We want to get our first children with one short arm out riding bikes. I need you to design a below-elbow prosthesis with a hand for cycling, plus a small table rig with a handlebar and a working rim brake, so a child can practise braking indoors before we let them onto the road. We're a small start-up working with a charity, and we expect about 60 sets a year. Children outgrow these things quickly, so aim for the middle of the market, not a premium device.

The first fit is for about 140 mm of forearm, roughly 30 by 35 mm at its end and 50 by 55 mm below the elbow, and it has to cope with swelling over the day. Keep the prosthesis under 350 g and 340 mm from elbow rim to fingertips. It has to pull the brake lever with 60 N and take 220 N along the arm. The child must be able to push it onto the bar with no more than 80 N, it must not slip off while braking, and it must let go of the bar in a fall. Other hands will follow, so swapping the hand should take a child under 15 seconds, using the other hand only. It will see rain, mud and sweat, get washed, and sit in a garage for a month, then has to work straight away.

It has to suit ordinary children's bikes: 22.2 mm bar, 28 mm rubber grip with 76 mm between its flanges, lever blade 39 mm from the grip's axis. The rig should use the same parts, with a V-brake on standard 8 x 16 mm pivots 80 mm apart and a 24 mm wide rim for a 622 mm tyre. It stands on a table, and the whole set should weigh under 4 kg so one person can carry it into a clinic.

## Design

**What the ride asks for**

1. **Loads.** The blade is pulled 62 mm from the lever's pivot and the wire 39.5 mm from it, so 60 N at the blade gives 60 × 62 / 39.5 = 94 N in the wire. The near brake arm turns that into about 94 × 102 / 37 = 260 N at its pad, before springs and friction; the far one leans out and gives a little less. The lever can swing 11.1°, so the hand must draw the blade 62 × sin 11.1° = 12 mm. Separately, 220 N pulls along the arm.

2. **Power: the child's own arm.** A motor would need only about 60 N × 12 mm / 0.5 s = 1.4 W. But it also needs a battery, which may be flat after a month in a garage, and sealing against washing. A brake can't depend on either. Everything here is worked by the child's own strength, and nothing is electrical.

**Turning a raised elbow into a pulled lever**

3. **Fingers on a virtual centre.** A rigid hook only circles the grip at a fixed distance, so it slides round the blade. A hinge at the knuckle lies above the grip and swings forward as the elbow rises, away from the pull. The finger centre must therefore lie below the grip, where there is only air. I put it 27.5 mm down. The lever keeps the fingers level, and a 28.5° lift swings that centre 2 × 27.5 × sin 14.25° = 13.5 mm, nearly along the pull.

4. **A curved link makes that centre.** The link is 10 mm thick and rolls between two pairs of 684 bearings behind the grip, so no part of the link reaches round the bar.
   - The blade pulls forward with 60 N and presses up under the fingers. The resultant is about 73 N, through the link's centre.
   - It passes 33 mm from the link's thinnest section, 10 × 3.6 mm: 73 × 33 / 21.6 mm³ = about 110 MPa. Printed nylon would break there; 7075-T6 yields near 500 MPa.
   - Each bearing pair carries about 130 N.
   - The arm supplies on average 60 N × 12 mm / 0.5 rad = 1.4 N m, or some 6 N at the elbow end.

5. **Keeping the hook in place.** A light tension spring holds the idle fingers out against a 5 mm keeper pin. A spur behind the blade seats it in the hook. Its 45° flank lets the blade slide off in a fall.

**Holding the bar, and letting go**

6. **A hard sleeve on the grip.** Rubber varies in size and drags. A closed acetal sleeve, 30 mm across and 52 mm long, is bored 27.6 mm to squeeze the 28 mm grip. The palm turns on it, and a recess stops the palm sliding along the bar.

7. **Jaw direction.** With the lever home, a jaw opening straight down would have 73 × cos 38° = 58 N pushing the hand off. The jaw opens forward and 55° down instead, so most of the reaction goes into a solid heel. I estimate 32 N along the jaw at worst, against 47 N for the catch without friction.

8. **A sprung thumb as catch.** A strap or latch would not let go in a fall. The thumb's roller leaves 26.7 mm for the 30 mm sleeve, and its hinge lies along the jaw from the roller, so the sleeve pushes it aside both going on and coming off. Two springs of about 12.4 N/mm, compressed 8.1 mm, give 100 N each. At 14.2 mm from the hinge they shut the thumb with 2.8 N m. It rests on ledges, so the roller only just touches the sleeve and adds no drag.

**Changing the hand**

9. **Bayonet wrist.** A screw thread needs several turns and leaves the hand at any angle. Three lugs in a ring lock in 60°, and a flat on the hand's plug allows one position only. Each lug pair overlaps by about 22 mm², so 220 N gives 220 / (3 × 22) = 3.3 MPa. Sprung balls hold the ring at both ends of its turn. An O-ring takes up rattle.

**A socket that follows the arm**

10. **Two shells and a lace.** A one-piece cup can't follow swelling. The lower shell hinges under the wrist and a bought lace dial draws it in. It opens 38° and can close 4° past its drawn position, which is 145 × tan 4° = 10 mm at the rim. Walls are 2.5 mm, with 5.5 mm hexagonal vents. Two 2 mm fabric pads, sewn into one sock, keep skin off both seams. Near the arm's end that alone would leave the socket 4 to 5 mm too deep, so the pads are 2.2 mm thicker there, above and below the arm, and thin out over some 60 mm. The 220 N passes through a 5 mm nut plate inside the end wall.

**The table rig**

11. **Only the piece of bicycle that matters.** A whole 622 mm wheel is too tall for a table, so an arc of 51° stands on a 400 mm beam of 40 × 40 profile. An 80 × 40 × 170 mm cross beam carries the stem. Two 20 × 20 posts put the brake pivots 80 mm apart. The 1.5 mm wire runs in a 5 mm sheath, in one loop from lever to far brake arm.

**Making 60 sets a year**

- **Palm, fingers, thumb, shells, lace guide and button:** PA12, printed from powder. No mould pays at this volume, and each socket can differ. The palm is open at the heel so powder and water get out. Pivot and pin seats are drilled afterwards.
- **Collar, receiver, fastening ring:** 6061-T6, turned, then milled; the ring is also anodised. The key flat has round corners for the cutter.
- **Finger link:** milled from 7075 plate, both tracks in one set-up so they stay concentric.
- **Sleeve, lip roller, wrist spacer:** turned acetal.
- **Nut plate and end pad:** laser cut. **Pads:** fabric stretched over a form, with shorter layers added at the arm's end. **Springs:** coiled stainless wire.
- **Rig:** sawn profile, a rolled rim section with milled feet, turned studs and spacers.
- **Bought:** lace dial, bearings, pins, screws, brake, lever, stem, bar, grips, tyre and table clamps.

**Assembly and service**

1. Load the cross beam's slot nuts, join the beams, load the long beam's nuts, then fit rim, tyre, posts and brake. Draw the rim screws one turn past contact with threadlocker, since the arch is their spring.
2. Fit stem, bar and lever; pull the empty grip through its sleeve and slide both onto the bar.
3. In the palm: inserts, outer bearings, return spring, finger set, keeper pin, inner bearings, thumb and its pin. The thumb springs go in through the wrist face and the collar holds them.
4. Screw receiver, spacer and upper shell to the nut plate; add detents, ring and snap ring, then dial, sock, lower shell and lace.
5. Push the socket onto the hand and turn the ring shut. Clamp both ends of the cross beam to the table's edge. With the forearm 25° low, push the hand onto the grip, then raise it to lay the hook over the lever.

The sock comes off its patches for washing. Pad wear is taken up at the lever's adjuster.

**Check against the brief**

- **Forearm and swelling:** size met as drawn: over 140 mm of arm, the sock leaves about 30 by 35 mm at its end and 51 by 56 mm below the elbow. Near the arm's end the sock's added thickness takes up 2 × 2.2 = 4.4 mm of the shells' depth. The dial adjusts the socket's depth but not the upper shell's width, so swelling is to be tested.
- **Length under 340 mm:** met, 64.5 + 189.5 + 51 = 305 mm.
- **Prosthesis under 350 g:** about 300 g estimated; to be weighed.
- **Set under 4 kg:** 3.3 + 2 × 0.3 = 3.9 kg estimated with the table clamps; to be weighed.
- **60 N at the lever:** partly missed. Link and stroke suffice by calculation; to be tested. New pads have only about 0.5 mm of wear each in reserve at full force, because the blade then meets the little finger. That is too little for the road: the little finger must be cut back and the brake fingers' travel lengthened. By how much has to be worked out, and the arm then rises further.
- **220 N along the arm:** missed at the grip. Low stress at lugs and snap ring, but with the hook off the lever the hand may leave the grip from about 160 N; to be tested. The thumb needs stiffer springs. They alone would take 72 × 220 / 160 = 99 N to push on, so it also needs a flatter ramp below its roller, which eases only the way on. Slope and springs have to be worked out, for a wet sleeve too, and a fall must then pull harder. Nor is it shown that the laced socket stays on a forearm that tapers toward the hand: the lace's pull and the sock's friction have to be worked out for 220 N, and a cuff above the elbow added if they fall short.
- **On with 80 N or less:** 63 to 72 N estimated as drawn; to be worked out again for the thumb's ramp and stiffer springs, and tested.
- **Stays on while braking:** holds by estimate as drawn. With the longer brake travel more than 32 N will push along the jaw; to be worked out again and tested.
- **Lets go in a fall:** partly missed. Pulled back and up, or levered over the bars, it should release. Pulled straight back with the hook on the lever, it stays on. That is the price of sending the brake's reaction into the heel. The brake fingers need a breakaway that frees the hook in such a pull yet holds well above 60 N; its force has to be worked out and tested.
- **Hand change under 15 s:** a 60° turn and a pull, then a push and a turn back; to be tested with children.
- **Rain, washing, storage:** nothing to charge, stainless bearings and an open heel; to be tested.
- **Bar, grip, lever, brake and rim sizes:** met: 22.2 mm bar, 28 mm grip with 76 mm between its flanges, blade 39 mm from the grip's axis, 8 × 16 mm pivots 80 mm apart, and a 24 mm rim with a 622 mm tyre seat. The brake pivots are tapped M6 like a bicycle's, since a standard brake's own bolts won't go into M5.
- **Stands on a table:** met with the set's two table clamps, light screw clamps that open 100 mm and weigh at most 300 g each. Pushing the hand on puts about 50 N down, 135 mm outside the cross beam's end. That is 6.7 N m against 2.4 N m from the rig's weight, so it would tip unclamped. The clamp near the beam's other end, 150 mm from the tipping edge, holds it with (6.7 − 2.4) / 0.15 = 29 N. Pulling the hand off takes about 70 N as drawn, but some 70 × 220 / 160 = 96 N with the thumb's stiffer springs. Straight up, that asks (96 × 0.305 − 2.4) / 0.15 = 179 N of the near clamp. A clamp tightened by hand presses with several times that.
- **Middle price:** not costed. The cost of a set at 60 a year has to be worked out and compared with mid-market devices before release.

The model that follows doesn't yet have the breakaway, the thumb's ramp and stiffer springs, or the longer brake travel with the little finger cut back. No hand goes out to a child before they are in, and no rig without its clamps.

design.py (build123d, millimetres) builds the pieces and their assembly, and ends with product, the parts list, where each made piece names the folder of its shop programs. Its other words: bodies: what moves as one, the first standing still; joins: how the copies of a body hold; joints: a tree, each at 0 in the pose drawn; after: joints that move first; holds_by: the pair that keeps a setting, or hand, or load; flexible: thin and springy; stops: copies that meet at the end of a range; loops: pins that close a linkage; couples: gears, screws, belts and cables; followers: pushed along until they touch; springs: their two ends; cables: drawn only; order: each copy with the way it comes from, and how far; show: about six seconds of the product at work; comes_out: pulls right out; along: threaded on before the wire is fixed; bends: pressed aside as the other moves; yearly: how many are made in a year; spec: the ratings, loads, sizes and flows of such a product; tools: tool points with their payload. Part 1 of 3:

FILE: design.py
"""Child's below-elbow prosthesis with its cycling hand, on the handlebar of a brake rig."""

import functools
import math

from build123d import *


# ---------------------------------------------------------------- hand
# X runs from the grip's axis to the wrist, Y along the grip toward the stem, Z out of the back of the hand.
GRIP_D = 28
GRIP_PLAY = 0.7
# The hand turns on a closed acetal sleeve that squeezes the rubber and keeps its turned size; it lies in a recess of the palm's bed, which keeps the hand from sliding along the bar
LINER_D, LINER_BORE, LINER_Y, BED_R = 30, 27.6, (-30, 22), 15.15
GAP = 0.3  # between printed pieces that move
WRIST_D = 43
WRIST_X, WRIST_Z = 64.5, 8
WRIST_FLARE = 18.5
PALM_WALL = 2.2
PALM_ROWS = [  # x, outboard y, inboard y, back z, heel z, radius at the heel
    (-6, -30.5, 22.5, 23.5, -17.5, 12),
    (-3, -32.3, 24.3, 23.7, -17.5, 12),
    (8, -33.6, 25.8, 24.5, -17.5, 17),
    (33, -29, 27, 26.6, -17.5, 21),
    (66, -21.8, 21.8, 30, -16, 18),
]
PALM_LEAN, PALM_EDGE = 1.2, 2.5
PALM_ROOM, JAW_WALL = (12, 60.5), 3.5
# The jaw opens forward and down, across the line of the brake's reaction, so that the solid heel bears that reaction
JAW_ANGLE, JAW_GUIDE, HEEL_LAND, JAW_FLARE, JAW_EDGE = 235, 17, 1.5, 65, 2  # the grip's way out; its front and rear wall, and their lead-ins
ARM_DROP = 25  # the hand is pushed on with the forearm so much lower, and the hook then passes over the lever
SHORT_FINGER = [(6, 20.8, 2.5), (-14, 20.4, 11), (-20.4, 8, 14), (-22, 2, 10), (-25.8, -5.2, 2.2), (-15, -9), (-13, 4), (6, 4, 2.5)]
LITTLE_Y, INDEX_Y = -33, 25
KNUCKLE_RIDGES, RIDGE_PITCH, RIDGE_X, RIDGE_L, RIDGE_W, RIDGE_H = 6, 8.2, 3.5, 19, 7, 1
KNUCKLE_BLEND = [(-10.5, 19.4), (-7.8, 21.4, 3), (-6, 23.5), (-5, 23.5), (-5, 19.4)]  # from the short fingers up to the back of the hand
NICK_D, NICK_DEPTH, NICK_R, NICK_ANGLE = 5, 3, 15.3, 123  # at the root of the little finger
PRINT_PRESS = 0.08  # a pin is this much larger than its seat in plastic

FINGERS_Y, FINGER_W = -3, 15
FINGER_GROOVE, FINGER_CHAMFER, FINGER_PLAY = 0.5, 1.4, 0.4
FINGER_SLOPE, FINGER_BACK, FINGER_DEPTH = 16, 20.8, 10.6  # the straight back: its slope, and its distance from the grip's axis
FINGER_ROOT, FINGER_KNUCKLE = -4, 38.2  # ahead of the grip, along the finger
FINGER_HOOK = [(-51, -2), (-48.5, -22), (-40.5, -21), (-40.2, -14.5), (-40.9, -10.5), (-42.3, -1.7)]
HOOK_RELIEF = 20  # the inboard hook leans away from the swinging lever
# A conical spur seats the lever's blade in the hook; in a fall the blade slides off its flank at any tilt
SPUR_D, SPUR_L, SPUR_FLANK = 14, 6, 45
SPUR_BEHIND, SPUR_ABOVE = 5, 9  # from the middle of the blade to the spur's base, which lies within the fingers
FINGER_SCREWS, FINGER_SCREW_UNDER, FINGER_SCREW_SUNK = (23.5, 33.5), 4.7, 3.3

# The fingers sit on a curved link that rolls between ball bearings behind the grip. Its centre lies in the air under the grip: as the arm rises,
# the lever keeps the fingers level and that centre swings back, which draws the lever in. Nothing of it reaches round the grip, so the hand can be pulled off.
LINK_CENTRE = (1, -27.5)
FINGER_TRAVEL = 27.5  # 26 degrees pull the lever home, and the rest is for play and give
LINK_T, LINK_COVER, LINK_DEPTH, LINK_TIP, LINK_TIP_R = 10, 1, 6.6, 37.5, 2
LINK_OUT, LINK_IN, LINK_END, LINK_END_R = 48.8, 39.5, 21, 1  # the tail's two tracks about the centre, and the angle at which it ends
BEARING_BORE, BEARING_D, BEARING_W, BEARING_RING = 4, 9, 4, 5.6  # 684, sealed and stainless, in pairs
BEARING_FIT = 0.02  # their h8 pins slide through the inner rings
OUTER_ANGLE, INNER_ANGLE, KEEPER_ANGLE, KEEPER_D = 58, 25, 59, 5  # the keeper pin holds the idle link up, and is its stop
PIN_D, PIN_PLAY, PIN_PRESS, LONG_PIN_L, SHORT_PIN_L = 3, 0.1, 0.1, 32, 16
# A light tension spring, from a pin in the link's tail to an eye under the back of the hand, keeps the fingers out while they are off the lever
TAIL_PIN_D, TAIL_PIN_L, TAIL_PIN_DEPTH, TAIL_PIN_ANGLE, TAIL_NECK_D, TAIL_NECK_W = 2.5, 10, 5, 25, 1.2, 0.8  # grooved pin with neck, DIN 1469
EYE, EYE_D, EYE_BORE, EYE_T = (49, 25), 6, 3, 2
RETURN_WAY, RETURN_WAY_W = [(36, -25), (58, -25), (53.5, 6), (36, 6)], 6.5
RETURN_SPRING = dict(wire=0.45, outer=5.5, active_coils=28, free_length=21)  # 0.8 N at rest
CHEEK_T = 3  # the two walls that carry the pins
CHEEK_FRONT, CHEEK_BACK = [(12, -1), (19, -1), (28.5, -17.5)], [(62, -25), (62, -4), (51, -4), (39, 16), (39, 35)]
LEDGE_Z, HEEL_BLOCK = -2.5, [(10, -20), (23, -20), (23, 10), (10, 10)]  # the heel is solid, and has a ledge for each arm of the thumb

# The thumb's springs press it onto its ledges, where its roller just touches the sleeve, so the hand turns freely. The roller narrows the jaw by 3.3 mm
# and its hinge lies on a line along the jaw, so the sleeve pushes it aside both ways: on, and off in a fall, with about 70 N.
# The rated 60 N on the hook put 22 N along the jaw with new pads, and 32 N with the lever home.
THUMB_Y, THUMB_ARM, THUMB_BOSS_D, THUMB_OPENS = -1, 8, 8.6, 15
THUMB_BACK, THUMB_HEEL, THUMB_LEAN, THUMB_EDGE = 33, -2, 75, 23  # the springs' seats and their lower end; slope and length of the arms' front edge
BRIDGE_D, BRIDGE_AT, BRIDGE_ANGLE = 7, 8.3, -20  # the bar that joins the arms, behind the roller
LIP_ROLLER_D, LIP_ANGLE, LIP_BOSS_D, ROLLER_EDGE = 8, JAW_ANGLE + 55, 6.4, 0.5
THUMB_SPRING_Z, THUMB_PEG_D, THUMB_PEG_L, THUMB_SPRING_HOLE = 3.5, 5, 3, 9
THUMB_SPRING = dict(wire=1.6, outer=8.6, active_coils=13.5, free_length=39.6, fitted_length=WRIST_X - THUMB_BACK)  # two of 100 N, with ground ends

# ---------------------------------------------------------------- wrist
# Z runs up the arm from the palm's end face; angles count from the back of the arm toward the outboard side.
COLLAR_D, COLLAR_BORE, PILOT_L = 37.6, 10, 3
COLLAR_SCREW_R, COLLAR_SCREW_ANGLE = 12.5, 60
ORING_D, ORING_CORD, ORING_Z, ORING_GROOVE, ORING_ROOT = 34, 2, 4.2, 2.6, 34.3
INDEX_PIN_D, INDEX_PIN_L, INDEX_PIN_Z, INDEX_PIN_R, INDEX_PIN_ANGLE, INDEX_PIN_DEPTH = 1.5, 6, 1.5, 15.3, 110, 4
FIT = 0.06  # running clearance of turned pieces, taken off the shaft
# A bayonet: three lugs in the ring turn in front of three on the collar
NECK_D, NECK_Z, LUG_D, LUG_Z, COLLAR_L = 32.6, 6.5, 37.2, 8.7, 10.7
LUG_ANGLE, GAP_W, COLLAR_GAP, RING_GAP = 20, 6, 52, 69  # the gaps between the lugs: width and degrees
COLLAR_GAP_R, RING_GAP_R = 19.35, 15.85  # their middles; the cutter just clears the neck and the skirt
RING_LUG_BORE, RING_LUG_Z, RING_GROOVE_Z = 33, 6.7, (8.6, 11)
# The plug's flat keys the hand to the receiver before the O-ring or the lugs meet the ring
PLUG_D, PLUG_END, KEY_FLAT, KEY_Z = 16, 24, 6.5, 16.5
KEY_CORNER, KEY_LAND, KEY_BEVEL = 3, 7, 25  # the plug's bevels clear the round corners in the receiver
BARREL_D = 24
SNAP_D, SNAP_OUT, SNAP_Z, SNAP_T, SNAP_GROOVE, SNAP_ROOM = 23, 26, 11.6, 1.2, 1.3, 28.4  # snap ring SW 24
FLANGE_Z, SPACER_Z, SOCKET_Z = 15.6, 19, 22
RECEIVER_BACK_D, RECEIVER_SPIGOT_D = 39, 22
WRIST_SCREW_R, WRIST_SCREW_ANGLE, WRIST_SCREW_SEAT = 15.5, 60, 19.5
RING_FRONT, RING_HUB, RING_BACK, RING_BORE = 0.3, SNAP_Z + SNAP_T, 15.4, 37.8  # the detents press the hub against the snap ring
RING_TURN, NOTCH_END, NOTCH_PLAY = 60, 8, 0.5
STOP_PIN_D, STOP_PIN_L, STOP_PIN_Z, STOP_PIN_ANGLE, STOP_SLOT_W, STOP_SLOT_DEPTH = 2.5, 6, 13.8, 120, 3, 2
DETENT_D, DETENT_R, DETENT_ANGLES, DETENT_HOLE, DETENT_FLOOR, DETENT_SEAT = 3, 16, (30, 210), 3.1, 21.5, 3
DETENT_SPRING = dict(wire=0.45, outer=2.9, active_coils=4, free_length=5.2)  # two of 5 N, which hold the ring with about 0.3 N m
END_WALL, NUT_PLATE_T, NUT_PLATE_D, NUT_PLATE_BORE = 3, 5, 38, 23
M3_CLEAR, M3_HEAD_ROOM, M3_SINK = 3.4, 6, 6.9
INSERT_D, INSERT_L, SHORT_INSERT_L = 4, 6, 4  # heat-set M3 inserts

# ---------------------------------------------------------------- socket
# The wrist's frame, rolled outboard so that X runs through the middle of the upper shell; one seam then lies under the arm and the other on its inboard side.
SOCKET_ROLL = 30
SOCKET_STEP = 18
SOCKET_ROWS = [  # from the axis to the back, the underside, the inboard and the outboard side, at even steps from the wrist
    (22.5, 22.5, 22.5, 22.5),
    (23, 25.5, 23, 24.5),
    (24.5, 26.5, 25, 25),
    (26.5, 27, 27, 26.5),
    (28.5, 27.5, 28.5, 28),
    (30.5, 28.5, 30, 30.5),
    (32, 30, 32.5, 33.5),
    (33, 31, 34.5, 33),
    (33.5, 31.5, 36, 33.5),
    (33, 31.5, 34, 34),
    (31, 31, 30, 33),
]
SOCKET_WALL, PAD_T = 2.5, 2
RIM_INBOARD = [(-40, 184), (-24, 184), (-12, 185.5), (4, 184.5), (18, 180.5), (22.5, 177.5)]  # across and along the arm: the rim's two lobes meet in a notch
RIM_OUTBOARD = [RIM_INBOARD[-1], (26, 180.5), (30, 183), (40, 187)]
LOWER_RIM_Z = 183
SPLIT_X, CUP_Z = -12, 38  # where the two shells part
EAR_Y, EAR, EAR_ROOM, EAR_SWING = -27.5, (12.5, 16), (13.5, 20.5), 2.5  # the upper shell's ear under the reel, and the lower one's notch for it
# The lower shell's lips run into the upper one from the wrist on, like a zip, and are in along their whole length 5 degrees before the socket grips
LAP_X, LAP_RISE, LAP_T, LAP_FRONT = -7, 3.3, 1.2, 1  # the lips' edge at the hinge, and its slope toward the elbow
LAP_END, CUFF_Z, CUFF_X, CUFF_FLARE = 152, 168, -16, 0.015  # the lips end where the sock's cuff flares out to the rim
LIP_LEAD, EDGE_LEAD, LEAD_L = 0.4, 1.3, 3  # tapers on the lips and inside the upper shell's edges
PAD_FROM, PAD_TO = 42, 189.5  # the two pads are sewn into one closed sock, which keeps the skin from both seams however far the shell is open
END_PAD_D, END_PAD_T = 34, 8
WEDGE_LEAN, WEDGE_OUT, WEDGE_Z, WEDGE_W = 1.85, 112, (40, 100), 24  # the pads thicken toward the arm's end, above and below it, by 2.2 mm: degrees, and where that would run out
HINGE_X, HINGE_R, HINGE_W, HINGE_PIN_D, HINGE_PIN_L, HINGE_PLAY = -22, 2.7, 6, 2.5, 14, 0.2  # the knuckles lie within the skin
SHELL_OPENS = 38  # until the lace is taut, with both of the dial's turns paid out
SHELL_SHUTS = 4  # further than drawn: 5 mm at the middle of the socket and 10 mm at its rim
VENT_AF, VENT_TWIST, VENT_LEAST = 5.5, 9, 3
VENT_ROW, VENT_COLUMN = (8.5, -1.3), (-3.1, 8.4)  # steps of the honeycomb, along the arm and round it
VENT_FIELDS = [  # one cell's centre, and the edge of the field, along the arm and in degrees
    ((42, -24), [(38.5, -25), (39, 8), (44, 14), (51, 12), (54, 2), (56, -45), (53, -68), (44, -72), (40, -55)]),
    ((81.5, -15), [(73, 28), (71.5, 10), (76, -35), (80, -56), (131, -59), (132, -48), (127, -29), (118, -17), (117, 10), (115, 28), (110, 46), (102, 49), (80, 35)]),
    ((154, -4), [(149, -20), (152, -36), (157, -44), (164, -36), (168, -22), (168, 3), (164, 27), (155, 42), (147, 44), (137, 51), (131, 48), (132, 39), (143, 35), (150, 21), (151, 5)]),
]
LOWER_VENTS, SPINE, LOWER_BAND = 180, 11, (135, 203)  # the lower shell repeats the fields, beside a plain spine
GUIDE_Z, GUIDE_ANGLE, GUIDE_L, GUIDE_W, GUIDE_H, GUIDE_PEGS = 149, -70, 30, 11, 2.8, 18
BUTTON_Z, BUTTON_ANGLE, BUTTON_L, BUTTON_W, BUTTON_SUNK, BUTTON_PROUD = 134, 3, 16, 19, 1, 0.2
PEG_D = 4
LACE_D, LACE_WAY = 1, 2.6
LACE = [  # along the arm, and degrees round it
    (65, -68), (66, -39), (70, -7), (75, 19), (81, 47), (87, 80), (96, 115), (105, 148), (114, 180), (129, 215), (144, 250),
    (150, 288), (142, 314), (134, 338), (126, 367), (116, 404), (109, 438), (101, 472), (92, 506), (82, 540),
    (69, 575), (59, 612), (61, 640), (63, 670), (59, 698), (56, 730), (53, 765), (51, 800), (51, 835), (52, 868), (53, 900),
    (56, 922), (62, 936),
]

# ---------------------------------------------------------------- lace reel, Z along its axis from its seat
REEL_Z, REEL_ANGLE, REEL_TILT, REEL_SEAT = 80, -111, 5, 2.5
HOUSING_D, HOUSING_BASE_D, HOUSING_BASE_T, HOUSING_H = 25.4, 28, 1.2, 5.4
REEL_PEG_D, REEL_PEG_L, REEL_PEG_R = 3, 2, 9  # keep the housing from turning
POST_D, POST_HEAD_D, POST_H, POST_HEAD_T = 6, 9, 10.5, 0.8
SPOOL_D, SPOOL_CORE, SPOOL_Z, SPOOL_H, SPOOL_FLANGE = 22, 13, 1.4, 3.8, 0.8
KNOB_D, KNOB_BAND_Z, KNOB_RIM_Z, KNOB_H, KNOB_RIBS = 29, 6.6, 7.8, 11.4, 12
KNOB_LIFT = 2
LACE_PORTS, DIAL_TURNS = (50, -50), 2

# ---------------------------------------------------------------- rig
BEAM, BEAM_L, CROSS_W, CROSS_L, BEAM_CORNER = 40, 400, 80, 170, 4
SLOT_8 = dict(mouth=8, lip=4.5, wide=16.5, side=6.5, deep=12.25, core=6.8)  # 8 mm slot of 40 mm profiles
POST, POST_L, POST_X, POST_Y, POST_CORNER = 20, 100, -149, 40, 2
SLOT_5 = dict(mouth=5, lip=1.8, wide=11, side=3.3, deep=6.35, core=4.3)  # 5 mm slot of 20 mm profiles
CAP_T, POST_CAP_T = 4, 2.5
POST_SPACER_D = 16
M5_CLEAR, M5_HEAD_ROOM = 5.5, 9
SLEEVE_D, SLEEVE_PITCH, SLEEVE_L, SLEEVE_Y = 13, 1.75, 29, 12.6
SLEEVE_PILOT, SLEEVE_PILOT_L = 10.5, 33
WHEEL_X, WHEEL_Z = -163, -242
RIM_R, RIM_W, RIM_FLANK, RIM_WALL = 317, 24, 305, 2
RIM_SEAT, RIM_BED, RIM_INNER, RIM_HOOK = 311, 306, 302.5, 0.6  # a single-wall section with the 622 mm bead seat
RIM_ARC, RIM_HEEL = 25.6, 116  # degrees to each tip; from the middle to where each foot leaves the beam
RIM_TIP = 1  # the land at each tip
RIM_SCREW_X, RIM_END_SCREW_X = 53.5, -17
RIM_SCREW_Z = 58.3  # the spot faces in the bed
TYRE_R, TYRE_W, TYRE_WALL, TYRE_ARC = 343, 35, 3, 29.9  # 35-622
TYRE_TRIM = [(-340, 57), (-319, 42), (-297, 45), (-40, 48), (-34, 57), (-19, 60), (12, 57)]  # its sides are cut back over the beam and the end screw
TREAD_PITCH, TREAD_PHASE, TREAD_GROOVE, TREAD_DEPTH = 23, -8, 1.1, 1.4
TREAD = [  # arcs through three points, along the crown and down from it: a leaf's two edges, its stalk, and the sipe between the rows
    ((-11, 4.5), (1, 7), (14, 8.5)),
    ((0, 9), (14, 14), (28, 13.5)),
    ((13, 15), (16, 18), (21, 19.5)),
    ((-3, 4), (4, 1.5), (12, 1)),
]
MOULD_LINES, MOULD_LINE_W = (0, 21, 28.5, 31), 0.7  # down from the crown, and their width
HATCH_AT, HATCH_L, HATCH_W, HATCH_DEPTH, HATCHES = 24.5, 7, 0.6, 0.5, 5  # slanting lines on the sidewalls, so many to each leaf
PIVOT_Z, PIVOT_D, PIVOT_FRONT, CUP_X, STUD_FLANGE_X = 30, 8, -197.2, -180, -169
PIVOT_L, BUSH_D = 16, 10  # the standard V-brake pivot is 8 x 16; each arm turns on a bush of its own
STUD_FLANGE_D, STUD_FLANGE_T = 20, 2
STUD_TAPS = ((6, 5, 13.5, 15.5), (4, 3.3, 10.5, 12))  # front and foot: thread, drill, depth tapped and depth drilled
M4_CLEAR = 4.5
ANCHOR_D, ANCHOR_R, ANCHOR_ANGLES = 2, 7.5, (60, 90, 120)  # holes of a cantilever boss for the spring's anchor
ARM_X, ARM_L, ARM_OFFSET, FAR_LEAN, SPRING_PEG_Z = -189, 102, 9, 20, 84
ARM_ROWS = [  # height above the pivot, outward, along the beam, width, thickness
    (0, 0, 0.5, 16, 15.6), (6, -0.3, -0.2, 14.5, 13.5), (13, -1, -2.4, 10, 11.5), (22, -1.5, -3.8, 7.5, 11), (32, -1.5, -3.6, 7, 12), (42, -1, -3, 8, 13.5),
    (52, 1.5, -2.2, 7.5, 12), (62, 4.5, -1.6, 7, 10), (72, 7, -1.4, 7.5, 9), (82, 8.5, -1, 7.5, 8.5), (92, 9, -0.3, 7.2, 8), (102, 9, 0, 7, 8),
]
ARM_EDGE, HUB_D = 2.5, 16
WEB = [(-3, 12), (7, 17, 6), (13, 27, 8), (13, 43, 6), (2, 53, 6), (-2, 53)]  # the plate behind the arm that carries the pad: along the beam, and height
WEB_OUT, WEB_T, SLOT_W, SLOT_ENDS = -2.5, 4, 7, (25, 41)
PAD_X, PAD_Z, PAD_L, PAD_H, PAD_DEPTH, PAD_AIR = -182, 67, 70, 11, 7.5, 0.6
PAD_DIMPLE_D, PAD_DIMPLE_AT, PAD_BACK, PAD_WASHER_D, PAD_NUT_D = 3, 23, 0.3, 11, 9
PAD_SEAT = {-1: 41.5, 1: 57}  # where each pad's nut seats; the far pad has the longer stack of washers
NOODLE_D, HOLDER_L = 4.5, 32

STEM_X, STEM_TOP, BAR_D, BAR_WALL, STEER = 20, 158, 22.2, 1.2, -3.7  # 22.2 mm bicycle tube
STEM_REACH, BAR_Z, CLAMP_D, CLAMP_W, CLAMP_TILT, CLAMP_BOLT_X = 23, 145.5, 29, 36, 18, -19
CLAMP_EARS, EAR_D = ((4, 11.5), (-12.5, -7.5)), 18
HEAD_D, HEAD_BACK, HEAD_H, STEM_BLEND, CLAMP_EDGE = 26, 3.5, 24, 4.5, 1.2
STEM_SEAT, M8_SEAT_D = 157.4, 16.5  # the top bolt's washer lies in a recess
STEM_RELIEF_D, STEM_RELIEF_DEPTH, STEM_RELIEF_POINT = 9, 16, 2.7  # room in the cross beam for that bolt's tip
NECK_ROWS = [  # ahead of the quill, width, top and underside above the bar's axis, corner radius
    (-3, 25.8, 12.4, -9.5, 4.5), (3, 25.4, 12.3, -10, 5.5), (9, 26.5, 12.3, -10.8, 7), (14, 30, 13, -12.3, 7), (18.5, 33.5, 13.9, -13.8, 4.5), (23, 35.5, 14.4, -14.4, 1.5),
]
EAR_ROWS = [  # ahead of the bar's axis, width, how far its back has swept out toward the barrel, corner radius
    (19, 17.8, 0, 2.2), (14.5, 19.5, 0, 2.3), (10, 23, 0.4, 2.4), (5, 29, 1.5, 2.4), (1, 33, 1.8, 2),
]
BAR_BENDS, BAR_SETBACK, BAR_RISE, BAR_SWEEP, BAR_BEND_R, BAR_END = (50, 89), 6, 14.5, 11, 45, 188
GRIP_FROM, GRIP_TO, GRIP_FLANGE_D, GRIP_RIB, GRIP_BORE = 99, 195, 32.5, 2.4, 21.6
HAND_AT, ARM_PITCH, ARM_LIFT, FULL_BRAKE = 134, 15, 28.5, 18  # the lift that pulls the lever home, and the lift at which new pads are fully on
LEVER_DROP, LEVER_X, LEVER_Y, LEVER_REACH, LEVER_T, BLADE_T = 24, -21, 59, 39, 14, 6
BRACKET = [(-10, 50), (-31, 50.5), (-51, 56, 4), (-60, 64), (-67, 70, 1.5), (-65, 110, 2), (-52, 111, 3), (-46, 87, 12), (-41, 77, 12), (-28, 72, 8), (-10, 68)]
BRACKET_SEAM_X, BRACKET_STEP, CABLE_SLOT = -31, 1.2, 2
BLADE_HEAD = [(-21, 63.8), (-52, 63.8), (-64, 58, 3), (-65, 52, 3), (-51.5, 27), (-43.5, 27), (-49, 45, 5), (-22, 47.5, 4), (-17, 56)]
BLADE_ROWS = [(30, -48.6, 9.5, 6), (20, -42.6, 7, 8), (10, -39.2, 5.5, 10), (-3, -39, 5.5, 10), (-18, -39.7, 4.7, 10), (-27, -41.3, 4.6, 9), (-34, -43.9, 4.6, 7), (-39, -47.5, 4.5, 5)]
BLADE_BALL = (-49.4, -41, 7.2)
BLADE_STOP, BLADE_STOP_D = (-43, 53.5), 4.5
NIPPLE, NIPPLE_D, NIPPLE_TIP = (-60.5, 55), 7.4, (-63.5, 65.5)
ADJUSTER_X, ADJUSTER_Y, ADJUSTER_L = -58.5, 123, 11
LOCK_RING_D, LOCK_RING_T, LOCK_RING_RIBS = 13, 4.5, 6
BAND_Y, BAND_W, BAND_T = 60.5, 15, 2.5
BAND_LUG = [(-13, 4), (-12, 20, 1.5), (-6.5, 20), (-6, 23.5, 1.5), (1, 23.5, 2), (3, 21), (3, 10)]  # seen along the bar: the nut's block and the two ears
TAB_SECTION = [(11.5, 62), (13.4, 62), (15.6, 56, 12), (17, 48), (15.2, 47.6), (13.8, 55, 12)]  # from the bar's axis, and along it: the tab flares toward the grip
TAB_FROM, TAB_ARC, TAB_CORNER = 15, 72, 6
BAND_SCREW = (3, 61, 17.5)
SHEATH_D, WIRE_D = 5, 1.5


def polar(r, angle):
    return r * math.cos(math.radians(angle)), r * math.sin(math.radians(angle))


def off(point, r, angle):
    x, y = polar(r, angle)
    return point[0] + x, point[1] + y


def swung(point, centre, angle):
    """A point of the hand's side view, turned anticlockwise about a centre."""
    arm = (Vector(point) - Vector(centre)).rotate(Axis.Z, angle)
    return centre[0] + arm.X, centre[1] + arm.Y


def on_finger(ahead, under):
    """A point of the hand's side view, ahead of the grip along the fingers, and under their back."""
    (ax, az), (ux, uz) = polar(ahead, 180 + FINGER_SLOPE), polar(FINGER_BACK - under, 90 + FINGER_SLOPE)
    return ax + ux, az + uz


def side(y):
    """The plane of a side view at y; it looks toward -Y."""
    return Plane.XZ.offset(-y)


def outline(points, plane=Plane.XZ):
    """A closed outline; a third number rounds that corner."""
    with BuildSketch(plane) as sketch:
        Polygon(*[p[:2] for p in points], align=None)
        for x, y, radius in (p for p in points if len(p) == 3):
            fillet(sketch.vertices().sort_by_distance((x, y, 0))[0], radius)
    return sketch.sketch


def disc(plane, d, at=(0, 0)):
    with BuildSketch(plane) as sketch:
        with Locations(at):
            Circle(d / 2)
    return sketch.sketch


def sector(plane, inner, outer, start, end, centre=(0, 0)):
    with BuildSketch(plane) as sketch:
        with BuildLine():
            arcs = [CenterArc(centre, r, start, end - start) for r in (inner, outer)]
            Line(arcs[0] @ 0, arcs[1] @ 0)
            Line(arcs[0] @ 1, arcs[1] @ 1)
        make_face()
    return sketch.sketch


def arc_slot(plane, r, width, start, end, centre=(0, 0)):
    with BuildSketch(plane) as sketch:
        with BuildLine(mode=Mode.PRIVATE):
            path = CenterArc(centre, r, start, end - start)
        SlotArc(path, width)
    return sketch.sketch


def radial(angle, z, r=0):
    """A plane that looks outward at that angle, with its X along the axis."""
    return Plane(origin=(*polar(r, angle), z), x_dir=(0, 0, 1), z_dir=(*polar(1, angle), 0))


def thirds(first):
    return [first + 120 * k for k in range(3)]


# Places that follow from the sizes
LIP = polar((LINER_D + LIP_ROLLER_D) / 2, LIP_ANGLE)
BRIDGE = off(LIP, BRIDGE_AT, BRIDGE_ANGLE)
LINK_NECK = math.hypot(*LINK_CENTRE) + LINER_D / 2 + GAP  # the inner radius where the link passes over the grip
THUMB_HINGE = off(LINK_CENTRE, LINK_OUT + BEARING_D / 2, OUTER_ANGLE)  # one pin carries the thumb and the outer bearings
INNER_PIN = off(LINK_CENTRE, LINK_IN - BEARING_D / 2, INNER_ANGLE)
KEEPER = off(LINK_CENTRE, LINK_NECK - KEEPER_D / 2 - PIN_PLAY, KEEPER_ANGLE)
TAIL_PIN = Plane(Pos(LINK_CENTRE) * radial(TAIL_PIN_ANGLE, LINK_T / 2, LINK_OUT).location)  # the mouth of its hole, in the link's own frame
TAIL_NECK = off(LINK_CENTRE, LINK_OUT - TAIL_PIN_DEPTH + TAIL_PIN_L - 1.5 * TAIL_NECK_W, TAIL_PIN_ANGLE)
LOWER_HOOK, UPPER_HOOK = [Vector(x, THUMB_Y, z - d / 2) for (x, z), d in ((TAIL_NECK, TAIL_NECK_D), (EYE, EYE_BORE))]
RETURN_SPRING["fitted_length"] = round((UPPER_HOOK - LOWER_HOOK).length, 2)
PALM_PINS = [(THUMB_HINGE, BEARING_BORE), (INNER_PIN, BEARING_BORE), (KEEPER, KEEPER_D)]
THUMB_PIVOTS = [(LIP, PIN_D), (THUMB_HINGE, BEARING_BORE)]
BEARING_PLACES = [(centre, y) for centre in (THUMB_HINGE, INNER_PIN) for y in (THUMB_Y - BEARING_W, THUMB_Y)]
FINGER_SCREW_PLACES = [on_finger(ahead, FINGER_SCREW_UNDER) for ahead in FINGER_SCREWS]
LINK_ROOM = LINK_T + 2 * GAP
THUMB_ROOM = LINK_ROOM + 2 * (CHEEK_T + GAP)
THUMB_W = THUMB_ROOM + 2 * THUMB_ARM
THUMB_FRONT = [off(off(THUMB_HINGE, THUMB_BOSS_D / 2, THUMB_LEAN + 90), -along, THUMB_LEAN) for along in (0, THUMB_EDGE)]
THUMB_SPRING_YS = [THUMB_Y + way * (THUMB_ROOM + THUMB_SPRING["outer"]) / 2 for way in (-1, 1)]
DETENT_Z = RING_BACK - DETENT_SEAT / 2 + DETENT_D / math.sqrt(2)
DETENT_COIL_Z = DETENT_Z + math.sqrt((DETENT_D / 2) ** 2 - (DETENT_SPRING["outer"] / 2 - DETENT_SPRING["wire"]) ** 2)  # the ball sinks into the end coil
DETENT_SPRING["fitted_length"] = round(DETENT_FLOOR - DETENT_COIL_Z, 2)
DETENT_SEATS = [angle - turn for angle in DETENT_ANGLES for turn in (0, RING_TURN)]
NOTCH_HALF = math.degrees(math.asin((INDEX_PIN_D + 2 * NOTCH_PLAY) / RING_BORE))
NOTCH = (INDEX_PIN_ANGLE - RING_TURN - NOTCH_HALF, INDEX_PIN_ANGLE + NOTCH_HALF)
STOP_SHORT = math.degrees((STOP_SLOT_W - STOP_PIN_D) / 2 / DETENT_R)
STOP_SLOT = (STOP_PIN_ANGLE - RING_TURN + STOP_SHORT, STOP_PIN_ANGLE - STOP_SHORT)
LUG_GAPS = thirds(LUG_ANGLE + RING_TURN)
SOCKET_ZS = [SOCKET_Z + k * SOCKET_STEP for k in range(len(SOCKET_ROWS))]
SOCKET_LEVELS = range(SOCKET_Z, SOCKET_ZS[-1] + 1, SOCKET_STEP // 2)
SOCKET_LINES = [Edge.make_spline([Vector(r, 0, z) for r, z in zip(column, SOCKET_ZS)], parameters=SOCKET_ZS) for column in zip(*SOCKET_ROWS)]


def socket_oval(z, outward=0.0):
    """The socket's section, grown outward or shrunk: its centre's X and Y, half its depth and half its width."""
    back, under, inboard, outboard = [line.geom_adaptor().Value(min(max(z, SOCKET_Z), SOCKET_ZS[-1])).X() for line in SOCKET_LINES]
    return (back - under) / 2, (outboard - inboard) / 2, (back + under) / 2 + outward, (inboard + outboard) / 2 + outward


def socket_r(z, angle):
    """From the axis to the socket's outside."""
    x, y, deep, wide = socket_oval(z)
    along, across = polar(1, angle)
    ray, centre = Vector(along / deep, across / wide), Vector(x / deep, y / wide)
    middle = centre.dot(ray.normalized())
    return (middle + math.sqrt(1 + middle ** 2 - centre.length ** 2)) / ray.length


STEM_RELIEF = Plane((STEM_X - CROSS_W / 2, -BEAM / 2, CROSS_L / 2), z_dir=(0, -1, 0))  # the mouth of its hole, in the cross beam's own frame
STEERING = Pos(STEM_X, 0, 0) * Rot(0, 0, STEER)
CLAMP = Pos(-STEM_REACH, 0, BAR_Z) * Rot(0, -CLAMP_TILT, 0)
BAR_ENDS = {way: Pos(BAR_SETBACK - STEM_REACH, way * BAR_BENDS[1], BAR_Z + BAR_RISE) * Rot(0, 0, -way * BAR_SWEEP) for way in (-1, 1)}
ON_GRIP = STEERING * BAR_ENDS[-1] * Pos(0, -HAND_AT, 0)
HAND = ON_GRIP * Rot(0, -ARM_PITCH, 0)
LINK = HAND * side(THUMB_Y + LINK_T / 2).location
LEVER = ON_GRIP * Rot(0, -LEVER_DROP, 0)
WRIST_PLANE = Plane(origin=(WRIST_X, 0, WRIST_Z), x_dir=(0, 0, 1), z_dir=(1, 0, 0))
WRIST = HAND * WRIST_PLANE.location
REEL_SEAT_PLACE = Rot(0, 0, REEL_ANGLE) * Pos(socket_r(REEL_Z, REEL_ANGLE) + REEL_SEAT, 0, REEL_Z) * Rot(0, 90 + REEL_TILT, 0)
SOCKET = WRIST * Rot(0, 0, SOCKET_ROLL)
REEL = SOCKET * REEL_SEAT_PLACE


# ================================================================ hand
def palm_skin(inset=0.0):
    """The palm's outside, or its inside when set in by a wall: flat-backed sections, turned to a cone at the wrist."""
    with BuildPart() as skin:
        sections = []
        for x, y0, y1, back, heel, round_r in PALM_ROWS:
            y0, y1, back, heel, round_r = y0 + inset, y1 - inset, back - inset, heel + inset, round_r - inset
            corners = [(y0, heel, round_r), (y1, heel, round_r), (y1 - PALM_LEAN, back, PALM_EDGE), (y0 + PALM_LEAN, back, PALM_EDGE)]
            sections.append(outline(corners, Plane.YZ.offset(x)))
        loft(sections, ruled=True)
        start, end = PALM_ROOM if inset else (PALM_ROWS[0][0] - 1, WRIST_X)
        cone = [(WRIST_D / 2 - inset + (WRIST_X - x) * math.tan(math.radians(WRIST_FLARE)), x - WRIST_X) for x in (start, end)]
        section = outline([(0, cone[0][1]), *cone, (0, cone[1][1])], Plane(WRIST_PLANE.origin, (0, 0, -1), (0, -1, 0)))
        revolve(section, Axis(WRIST_PLANE.origin, (1, 0, 0)), mode=Mode.INTERSECT)
    return skin.part


def jaw_mouth(d, y=0):
    """A bed of that diameter and its way out, which flares at the fingertips and at the heel, in the side view."""
    walls = []
    for way, length in ((-1, JAW_GUIDE), (1, HEEL_LAND)):
        start = polar(d / 2, JAW_ANGLE + way * 90)
        lip = off(start, length, JAW_ANGLE)
        walls += [start, (*lip, JAW_EDGE), off(lip, d, JAW_ANGLE + way * JAW_FLARE)][::-way]
    with BuildSketch(side(y)) as mouth:
        Circle(d / 2)
        add(outline(walls, Plane.XY))
    return mouth.sketch


def palm_room():
    """The hollow in the palm, less the jaw, the block that holds the link, and the collar's bosses."""
    with BuildPart() as room:
        add(palm_skin(PALM_WALL))
        extrude(jaw_mouth(LINER_D + 2 * JAW_WALL), 40, both=True, mode=Mode.SUBTRACT)
        extrude(outline(HEEL_BLOCK), 40, both=True, mode=Mode.SUBTRACT)
        extrude(outline([(0, 35), (0, -25), *CHEEK_BACK], side(THUMB_Y)), LINK_ROOM / 2 + CHEEK_T, both=True, mode=Mode.SUBTRACT)
        for angle in thirds(COLLAR_SCREW_ANGLE):
            extrude(disc(WRIST_PLANE, 2 * INSERT_D, polar(COLLAR_SCREW_R, angle)), -(INSERT_L + 2.5), mode=Mode.SUBTRACT)
    return room.part


def finger_way(plane):
    """What the fingers sweep in the palm; their root meets its back at the end of their travel."""
    drawn_in = [swung(on_finger(ahead, under), LINK_CENTRE, -FINGER_TRAVEL) for ahead, under in ((FINGER_ROOT, FINGER_DEPTH), (FINGER_ROOT, -GAP), (FINGER_KNUCKLE, -GAP))]
    with BuildSketch(plane) as way:
        with Locations(LINK_CENTRE):
            Circle(LINK_OUT + FINGER_PLAY)
        add(outline([*drawn_in, (-30, drawn_in[0][1])], Plane.XY))
        add(outline([(-30, 0), drawn_in[0], drawn_in[1], (drawn_in[1][0], 30), (-30, 30)], Plane.XY), mode=Mode.INTERSECT)
        add(sector(Plane.XY, 1, LINK_NECK - GAP, 0, 90, LINK_CENTRE), mode=Mode.SUBTRACT)
        add(outline([(-30, 0), (CHEEK_FRONT[0][0], 0), (CHEEK_FRONT[0][0], 17), (-30, 17)], Plane.XY))
    return way.sketch


def thumb_way(plane):
    """What one arm of the thumb sweeps, open to the heel; its front edge is the ledge."""
    top, low = [Vector(p) for p in THUMB_FRONT]
    ledge = low + (top - low) * (LEDGE_Z - low.Y) / (top.Y - low.Y)
    rear = THUMB_BACK + THUMB_PEG_L + 3
    return outline([(0, -25), (rear, -25), (rear, top.Y), (top.X, top.Y), (ledge.X, LEDGE_Z), (0, LEDGE_Z)], plane)


def short_finger(y0, y1):
    with BuildPart() as finger:
        extrude(outline(SHORT_FINGER, side(y1)), y1 - y0)
        fillet(finger.edges().filter_by(Axis.Y, reverse=True), 2)
    return finger.part


def knuckle_ridge():
    """A low swelling on Z = 0: the top of a barrel that lies along X."""
    under = RIDGE_W ** 2 / (8 * RIDGE_H) - RIDGE_H / 2
    with BuildPart() as ridge:
        with BuildSketch(Plane.XZ):
            with BuildLine():
                arc = ThreePointArc((-RIDGE_L / 2, 0.1 - 2 * under), (0, -RIDGE_H - 2 * under), (RIDGE_L / 2, 0.1 - 2 * under))
                Polyline(arc @ 1, (RIDGE_L / 2, -under), (-RIDGE_L / 2, -under), arc @ 0)
            make_face()
        revolve(axis=Axis((0, 0, -under), (1, 0, 0)))
        split(bisect_by=Plane.XY.offset(-0.4))
    return ridge.part


@functools.cache
def make_palm():
    slot = FINGER_W + FINGER_PLAY
    (x0, y0, y1, *_), (x1, _, _, z1, *_), (x2, _, _, z2, *_) = PALM_ROWS[:3]
    with BuildPart() as palm:
        add(palm_skin())
        add(short_finger(LITTLE_Y, FINGERS_Y - slot))
        add(short_finger(FINGERS_Y + slot, INDEX_Y))
        for near, far in ((y0 + PALM_LEAN + PALM_EDGE, FINGERS_Y - slot), (FINGERS_Y + slot, y1 - PALM_LEAN - PALM_EDGE)):
            extrude(outline(KNUCKLE_BLEND, side(far)), far - near, dir=(0, -1, 0))
        # Knuckle ridges on the back of the hand
        back = Plane((RIDGE_X, FINGERS_Y - 1, z1 + (z2 - z1) * (RIDGE_X - x1) / (x2 - x1)), (x2 - x1, 0, z2 - z1), (z1 - z2, 0, x2 - x1))
        with Locations(back), GridLocations(0, RIDGE_PITCH, 1, KNUCKLE_RIDGES):
            add(knuckle_ridge())
        add(palm_room(), mode=Mode.SUBTRACT)
        # The bed: clear of the rubber at both ends, and recessed for the sleeve between them
        extrude(jaw_mouth(GRIP_D + GRIP_PLAY), 40, both=True, mode=Mode.SUBTRACT)
        extrude(jaw_mouth(2 * BED_R, LINER_Y[1] + GAP), LINER_Y[1] - LINER_Y[0] + 2 * GAP, mode=Mode.SUBTRACT)
        extrude(disc(side(LITTLE_Y + NICK_DEPTH), NICK_D, polar(NICK_R, NICK_ANGLE)), 10, mode=Mode.SUBTRACT)
        # Ways for the fingers and, open to the heel, for the link, its bearings and the thumb
        extrude(finger_way(side(FINGERS_Y)), slot, both=True, mode=Mode.SUBTRACT)
        with BuildSketch(side(THUMB_Y)):
            add(sector(Plane.XY, 1, LINK_OUT + GAP, 0, 90, LINK_CENTRE))
            with Locations(off(THUMB_HINGE, -BEARING_D / 2, OUTER_ANGLE)):
                SlotCenterToCenter(BEARING_D, BEARING_D + 2 * GAP, rotation=OUTER_ANGLE)
        extrude(amount=LINK_ROOM / 2, both=True, mode=Mode.SUBTRACT)
        extrude(outline([(0, -25), (0, CHEEK_FRONT[0][1]), *CHEEK_FRONT, (CHEEK_FRONT[-1][0], -25)], side(THUMB_Y)), THUMB_ROOM / 2, both=True, mode=Mode.SUBTRACT)
        for way in (-1, 1):
            extrude(thumb_way(side(THUMB_Y + way * (THUMB_ROOM + THUMB_ARM) / 2)), THUMB_ARM / 2 + GAP, both=True, mode=Mode.SUBTRACT)
            # Collars that touch the bearings' inner rings only
            for centre in (THUMB_HINGE, INNER_PIN):
                extrude(disc(side(THUMB_Y + way * (BEARING_W + PIN_PLAY)), BEARING_RING, centre), 2, dir=(0, way, 0))
        # The return spring's way, open to the heel, and its eye
        extrude(outline(RETURN_WAY, side(THUMB_Y)), RETURN_WAY_W / 2, both=True, mode=Mode.SUBTRACT)
        with BuildSketch(side(THUMB_Y)), Locations(EYE):
            Circle(EYE_D / 2)
            Circle(EYE_BORE / 2, mode=Mode.SUBTRACT)
        extrude(amount=EYE_T / 2, both=True)
        # Seats of the three pins, and their ways in from the inboard side
        for centre, d in PALM_PINS:
            extrude(disc(side(THUMB_Y + THUMB_ROOM / 2), d - PIN_PRESS, centre), THUMB_ROOM + d / 2, mode=Mode.SUBTRACT)
            extrude(disc(side(THUMB_Y + THUMB_ROOM / 2), d + 1.5, centre), -30, mode=Mode.SUBTRACT)
        # The collar's pilot and inserts, and the holes through which the thumb's springs go in
        with Locations(WRIST_PLANE.offset(-1)):
            add(tube(COLLAR_BORE - GAP, 0, PILOT_L + 1, 0.6))
        for angle in thirds(COLLAR_SCREW_ANGLE):
            extrude(disc(WRIST_PLANE, INSERT_D, polar(COLLAR_SCREW_R, angle)), -(INSERT_L + 1.5), mode=Mode.SUBTRACT)
        for y in THUMB_SPRING_YS:
            extrude(disc(Plane.YZ.offset(WRIST_X), THUMB_SPRING_HOLE, (y, THUMB_SPRING_Z)), -10, mode=Mode.SUBTRACT)
    return palm.part


@functools.cache
def make_thumb():
    """Two arms, one on each side of the link's cheeks, and a bar that joins them behind the roller."""
    under = BRIDGE_ANGLE - 90
    nose = [off(BRIDGE, BRIDGE_D / 2, -45), off(BRIDGE, BRIDGE_D / 2, under), off(LIP, LIP_BOSS_D / 2, under), polar(LINER_D / 2, LIP_ANGLE)]
    with BuildPart() as thumb:
        with BuildSketch(side(THUMB_Y + THUMB_W / 2), side(THUMB_Y - THUMB_ROOM / 2)):
            add(outline([*THUMB_FRONT[::-1], (THUMB_BACK, THUMB_HINGE[1]), (THUMB_BACK, THUMB_HEEL, 2), *nose], Plane.XY))
            for centre, d in ((LIP, LIP_BOSS_D), (THUMB_HINGE, THUMB_BOSS_D), (BRIDGE, BRIDGE_D)):
                with Locations(centre):
                    Circle(d / 2)
            Circle(BED_R + 2 * GAP, mode=Mode.SUBTRACT)
        extrude(amount=THUMB_ARM)
        extrude(disc(side(THUMB_Y), BRIDGE_D, BRIDGE), THUMB_ROOM / 2, both=True)
        with Locations(*[facing((THUMB_BACK - 1, y, THUMB_SPRING_Z), (1, 0, 0)) for y in THUMB_SPRING_YS]):
            add(tube(THUMB_PEG_D, 0, THUMB_PEG_L + 1, 0.8))
        for centre, d in THUMB_PIVOTS:
            with Locations(*[facing((centre[0], THUMB_Y + way * THUMB_W / 2, centre[1]), (0, way, 0)) for way in (-1, 1)]):
                CounterSinkHole((d + PIN_PLAY) / 2, (d + PIN_PLAY) / 2 + GAP, THUMB_W, counter_sink_angle=90)
    return thumb.part


def make_lip_roller():
    return tube(LIP_ROLLER_D, PIN_D - PIN_PRESS, THUMB_ROOM - 2 * GAP, ROLLER_EDGE)


def make_grip_sleeve():
    return tube(LINER_D, LINER_BORE, LINER_Y[1] - LINER_Y[0])


def grip_sweep(plane):
    """What the sleeve sweeps, as seen from the fingers, while they draw in."""
    start = math.degrees(math.atan2(-LINK_CENTRE[1], -LINK_CENTRE[0]))
    return arc_slot(plane, math.hypot(*LINK_CENTRE), LINER_D + 2 * GAP, start, start + FINGER_TRAVEL, LINK_CENTRE)


def finger_outline(plane):
    return outline([on_finger(FINGER_ROOT, 0), on_finger(FINGER_KNUCKLE, 0), *FINGER_HOOK, on_finger(FINGER_ROOT, FINGER_DEPTH)], plane)


def one_finger(y0, y1):
    with BuildPart() as finger:
        extrude(finger_outline(side(y1)), y1 - y0)
        chamfer(finger.edges().filter_by(Axis.Y, reverse=True), FINGER_CHAMFER)
    return finger.part

@functools.cache
def make_brake_fingers():
    with BuildPart() as fingers:
        add(one_finger(FINGERS_Y - FINGER_W, FINGERS_Y - FINGER_GROOVE))
        add(one_finger(FINGERS_Y + FINGER_GROOVE, FINGERS_Y + FINGER_W))
        # Web that makes the two one piece
        with BuildSketch(side(FINGERS_Y)):
            add(finger_outline(Plane.XY))
            offset(amount=-FINGER_CHAMFER - 0.2, kind=Kind.INTERSECTION)
        extrude(amount=FINGER_GROOVE, both=True)
        extrude(grip_sweep(side(0)), 30, both=True, mode=Mode.SUBTRACT)
        # The hook's inner face leans away toward the lever's pivot
        drop = LEVER_DROP - ARM_PITCH
        lever = Plane.XY.rotated((0, -drop, 0))
        hook, lean = -LEVER_REACH - 3, math.tan(math.radians(HOOK_RELIEF))
        wedge = [(hook + 4, FINGERS_Y), (hook, FINGERS_Y), (hook - 16 * lean, FINGERS_Y + 16), (hook + 4, FINGERS_Y + 16)]
        extrude(outline(wedge, lever.offset(5.4)), -25, mode=Mode.SUBTRACT)
        extrude(disc(lever.offset(SPUR_ABOVE), SPUR_D, (SPUR_BEHIND - LEVER_REACH, FINGERS_Y)), -SPUR_L, taper=SPUR_FLANK)
        # Pocket for the link, which bottoms in it, and its screws from the inboard side
        floor = LINK_COVER + LINK_DEPTH + 2 * PIN_PLAY
        pocket = [on_finger(a, u) for a, u in ((2 * FINGER_ROOT, LINK_COVER), (LINK_TIP, LINK_COVER), (LINK_TIP, floor), (2 * FINGER_ROOT, floor))]
        extrude(outline(pocket, side(THUMB_Y + LINK_T / 2)), LINK_T + GAP, mode=Mode.SUBTRACT)
        with Locations(*[facing((x, FINGERS_Y + FINGER_W, z), (0, 1, 0)) for x, z in FINGER_SCREW_PLACES]):
            CounterBoreHole(M3_CLEAR / 2, M3_HEAD_ROOM / 2, FINGER_SCREW_SUNK, FINGER_W)
    return fingers.part


def link_outline():
    """X and Y are the hand's X and Z. A straight tongue for the fingers, and a curved tail whose step rests on the keeper pin."""
    top = LINK_COVER + PIN_PLAY
    low = top + LINK_DEPTH
    seat_r = KEEPER_D / 2 + PIN_PLAY
    seat_angle = KEEPER_ANGLE + math.degrees(PIN_PLAY / (LINK_NECK - seat_r))
    with BuildSketch() as sketch:
        add(sector(Plane.XY, LINK_NECK, LINK_OUT, LINK_END, 90 + FINGER_SLOPE, LINK_CENTRE))
        add(sector(Plane.XY, LINK_IN, LINK_OUT, LINK_END, seat_angle, LINK_CENTRE))
        with Locations(Pos(off(LINK_CENTRE, LINK_NECK - 2 * seat_r, seat_angle))):
            SlotCenterToCenter(2 * seat_r, 2 * seat_r, rotation=seat_angle, mode=Mode.SUBTRACT)
        add(outline([on_finger(LINK_TIP, -5), on_finger(-20, -5), on_finger(-20, top), on_finger(LINK_TIP, top)], Plane.XY), mode=Mode.SUBTRACT)
        add(outline([on_finger(0, top), (*on_finger(LINK_TIP, top), LINK_TIP_R), (*on_finger(LINK_TIP, low), LINK_TIP_R), on_finger(0, low)], Plane.XY))
        add(grip_sweep(Plane.XY), mode=Mode.SUBTRACT)
        fillet(sketch.vertices().sort_by(Axis.Y)[:2], LINK_END_R)
    return sketch.sketch


@functools.cache
def make_finger_link():
    with BuildPart() as link:
        extrude(link_outline(), LINK_T)
        with Locations(*FINGER_SCREW_PLACES):
            Hole(PIN_D / 2)
        with Locations(TAIL_PIN):
            add(drilled(TAIL_PIN_D, TAIL_PIN_DEPTH), mode=Mode.SUBTRACT)
    return link.part


def make_tail_pin():
    r, neck, head = TAIL_PIN_D / 2, TAIL_NECK_D / 2, TAIL_PIN_L - TAIL_NECK_W
    with BuildPart() as pin:
        revolve(outline([
            (0, 0), (r - 0.3, 0), (r, 0.3), (r, head - TAIL_NECK_W), (neck, head - TAIL_NECK_W), (neck, head), (r, head), (r, TAIL_PIN_L, 0.3), (0, TAIL_PIN_L)]), Axis.Z)
    return pin.part


def tube(outer, inner, length, edge=0.0):
    with BuildPart() as part:
        with BuildSketch():
            Circle(outer / 2)
            if inner:
                Circle(inner / 2, mode=Mode.SUBTRACT)
        extrude(amount=length)
        if edge:
            chamfer(part.edges().filter_by(GeomType.CIRCLE).group_by(SortBy.RADIUS)[-1], edge)
    return part.part


# ================================================================ wrist
def key_section(plane):
    """The receiver's bore where it has its flat."""
    with BuildSketch(plane) as key:
        Circle(PLUG_D / 2)
        with Locations((0, KEY_FLAT)):
            Rectangle(PLUG_D, PLUG_D, align=(Align.CENTER, Align.MIN), mode=Mode.SUBTRACT)
        fillet(key.vertices().group_by(Axis.Y)[-1], KEY_CORNER)
    return key.sketch


def plug_flat():
    """The plug's flat and its two bevels, which run out into the air."""
    edge = (KEY_LAND / 2, KEY_FLAT - FIT / 2)
    return both_sides([off(edge, PLUG_D / 4, -KEY_BEVEL), edge])


@functools.cache
def make_wrist_collar():
    r, root, neck, lug, plug, bore = COLLAR_D / 2, ORING_ROOT / 2, NECK_D / 2, LUG_D / 2, (PLUG_D - FIT) / 2, COLLAR_BORE / 2
    front, back = ORING_Z - ORING_GROOVE / 2, ORING_Z + ORING_GROOVE / 2
    with BuildPart() as collar:
        revolve(outline([
            (bore, 0), (r, 0), (r, front), (root, front), (root, back), (r, back), (r, NECK_Z), (neck, NECK_Z), (neck, LUG_Z), (lug, LUG_Z),
            (lug, COLLAR_L - 0.5), (lug - 0.5, COLLAR_L), (plug, COLLAR_L), (plug, PLUG_END - 1), (plug - 1, PLUG_END), (bore, PLUG_END)]), Axis.Z)
        for angle in LUG_GAPS:
            extrude(arc_slot(Plane.XY.offset(LUG_Z), COLLAR_GAP_R, GAP_W, angle - COLLAR_GAP / 2, angle + COLLAR_GAP / 2), COLLAR_L - LUG_Z, mode=Mode.SUBTRACT)
        extrude(outline([*plug_flat(), (0, PLUG_D)], Plane.XY.offset(KEY_Z - GAP)), PLUG_END, dir=(0, 0, 1), mode=Mode.SUBTRACT)
        with Locations((0, 0, COLLAR_L)), PolarLocations(COLLAR_SCREW_R, 3, COLLAR_SCREW_ANGLE):
            CounterSinkHole(M3_CLEAR / 2, M3_SINK / 2, counter_sink_angle=90)
        with Locations(radial(INDEX_PIN_ANGLE, INDEX_PIN_Z, r)):
            add(drilled(INDEX_PIN_D, INDEX_PIN_DEPTH), mode=Mode.SUBTRACT)
    return collar.part


def drilled(d, depth):
    """A drilled hole from Z = 0 down, to the full diameter's depth, with its point."""
    point = d / 2 / math.tan(math.radians(59))
    with BuildPart() as hole:
        revolve(outline([(0, 1), (d / 2, 1), (d / 2, -depth), (0, -depth - point)]), Axis.Z)
    return hole.part


@functools.cache
def make_receiver():
    barrel, bore, back, spigot, end = (BARREL_D - FIT) / 2, PLUG_D / 2, (RECEIVER_BACK_D - FIT) / 2, RECEIVER_SPIGOT_D / 2, SOCKET_Z + END_WALL - 0.5
    with BuildPart() as receiver:
        revolve(outline([
            (bore + 0.8, COLLAR_L), (barrel - 0.4, COLLAR_L), (barrel, COLLAR_L + 0.4), (barrel, SNAP_Z), (SNAP_D / 2, SNAP_Z), (SNAP_D / 2, SNAP_Z + SNAP_GROOVE),
            (barrel, SNAP_Z + SNAP_GROOVE), (barrel, FLANGE_Z), (WRIST_D / 2 - 0.5, FLANGE_Z), (WRIST_D / 2, FLANGE_Z + 0.5), (WRIST_D / 2, SPACER_Z), (back, SPACER_Z),
            (back, SOCKET_Z - 0.3), (back - 0.3, SOCKET_Z), (spigot, SOCKET_Z), (spigot, end - 0.5), (spigot - 0.5, end), (KEY_FLAT - 1, end), (KEY_FLAT - 1, KEY_Z),
            (bore, KEY_Z), (bore, COLLAR_L + 0.8)]), Axis.Z)
        extrude(key_section(Plane.XY.offset(KEY_Z)), end - KEY_Z, mode=Mode.SUBTRACT)
        with Locations((0, 0, FLANGE_Z)), PolarLocations(WRIST_SCREW_R, 3, WRIST_SCREW_ANGLE):
            Cylinder(M3_HEAD_ROOM / 2, WRIST_SCREW_SEAT - FLANGE_Z, align=(Align.CENTER, Align.CENTER, Align.MIN), mode=Mode.SUBTRACT)
            Cylinder(M3_CLEAR / 2, 20, mode=Mode.SUBTRACT)
        for angle in DETENT_ANGLES:
            extrude(disc(Plane.XY.offset(FLANGE_Z), DETENT_HOLE, polar(DETENT_R, angle)), DETENT_FLOOR - FLANGE_Z, mode=Mode.SUBTRACT)
        extrude(disc(Plane.XY.offset(FLANGE_Z), STOP_PIN_D, polar(DETENT_R, STOP_PIN_ANGLE)), SOCKET_Z - FLANGE_Z, mode=Mode.SUBTRACT)
    return receiver.part


@functools.cache
def make_fastening_ring():
    """The outside is knurled."""
    r, skirt, lug, snap, bore = WRIST_D / 2, RING_BORE / 2, RING_LUG_BORE / 2, SNAP_ROOM / 2, BARREL_D / 2
    behind, hub = RING_GROOVE_Z
    with BuildPart() as ring:
        revolve(outline([
            (skirt + 0.5, RING_FRONT), (r - 0.3, RING_FRONT), (r, RING_FRONT + 0.3), (r, RING_BACK - 0.5), (r - 0.5, RING_BACK), (bore + 0.3, RING_BACK),
            (bore, RING_BACK - 0.3), (bore, RING_HUB), (snap, RING_HUB), (snap, hub), (skirt, hub), (skirt, behind), (lug, behind), (lug, RING_LUG_Z),
            (skirt, RING_LUG_Z), (skirt, RING_FRONT + 0.9)]), Axis.Z)
        for angle in LUG_GAPS:
            extrude(arc_slot(Plane.XY, RING_GAP_R, GAP_W, angle - RING_GAP / 2, angle + RING_GAP / 2), behind + 1, mode=Mode.SUBTRACT)
        extrude(sector(Plane.XY, skirt - 1, r + 1, *NOTCH), NOTCH_END, mode=Mode.SUBTRACT)
        # Slot of the stop pin, and a seat for each detent at each end of the turn
        extrude(arc_slot(Plane.XY.offset(RING_BACK), DETENT_R, STOP_SLOT_W, *STOP_SLOT), -STOP_SLOT_DEPTH, mode=Mode.SUBTRACT)
        with Locations(*[(*polar(DETENT_R, angle), RING_BACK) for angle in DETENT_SEATS]):
            Cone(0, DETENT_SEAT / 2, DETENT_SEAT / 2, align=(Align.CENTER, Align.CENTER, Align.MAX), mode=Mode.SUBTRACT)
    return ring.part


def make_wrist_spacer():
    bore, r = RECEIVER_BACK_D / 2, WRIST_D / 2
    with BuildPart() as spacer:
        revolve(outline([(bore, SPACER_Z), (r, SPACER_Z), (SOCKET_ROWS[0][0], SOCKET_Z), (bore, SOCKET_Z)]), Axis.Z)
    return spacer.part


def make_nut_plate():
    with BuildPart() as plate:
        with BuildSketch():
            Circle(NUT_PLATE_D / 2)
            Circle(NUT_PLATE_BORE / 2, mode=Mode.SUBTRACT)
            with PolarLocations(WRIST_SCREW_R, 3, WRIST_SCREW_ANGLE):
                Circle(1.5, mode=Mode.SUBTRACT)
        extrude(amount=NUT_PLATE_T)
    return plate.part


def make_snap_ring():
    with BuildPart() as ring:
        extrude(sector(Plane.XY, SNAP_D / 2, SNAP_OUT / 2, 15, 345), SNAP_T)
    return ring.part


def coil_spring(wire, outer, fitted_length, **_):
    return tube(outer, outer - 2 * wire, fitted_length)


def make_detent_spring():
    return coil_spring(**DETENT_SPRING)


def make_thumb_spring():
    return coil_spring(**THUMB_SPRING)


def make_return_spring():
    return coil_spring(**RETURN_SPRING)


# ================================================================ socket
@functools.cache
def forearm(outward=0.0, seam=180):
    """The socket's outside as a solid, grown outward or shrunk: round at the wrist, waisted behind it and oval over the muscles."""
    sections = []
    for z in SOCKET_LEVELS:
        x, y, deep, wide = socket_oval(z, outward)
        points = [Vector(x + deep * u, y + wide * v, z) for u, v in (polar(1, seam + angle) for angle in range(0, 360, 30))]
        sections.append(Wire([Edge.make_spline(points, periodic=True, parameters=list(range(len(points) + 1)))]))
    return Solid.make_loft(sections)
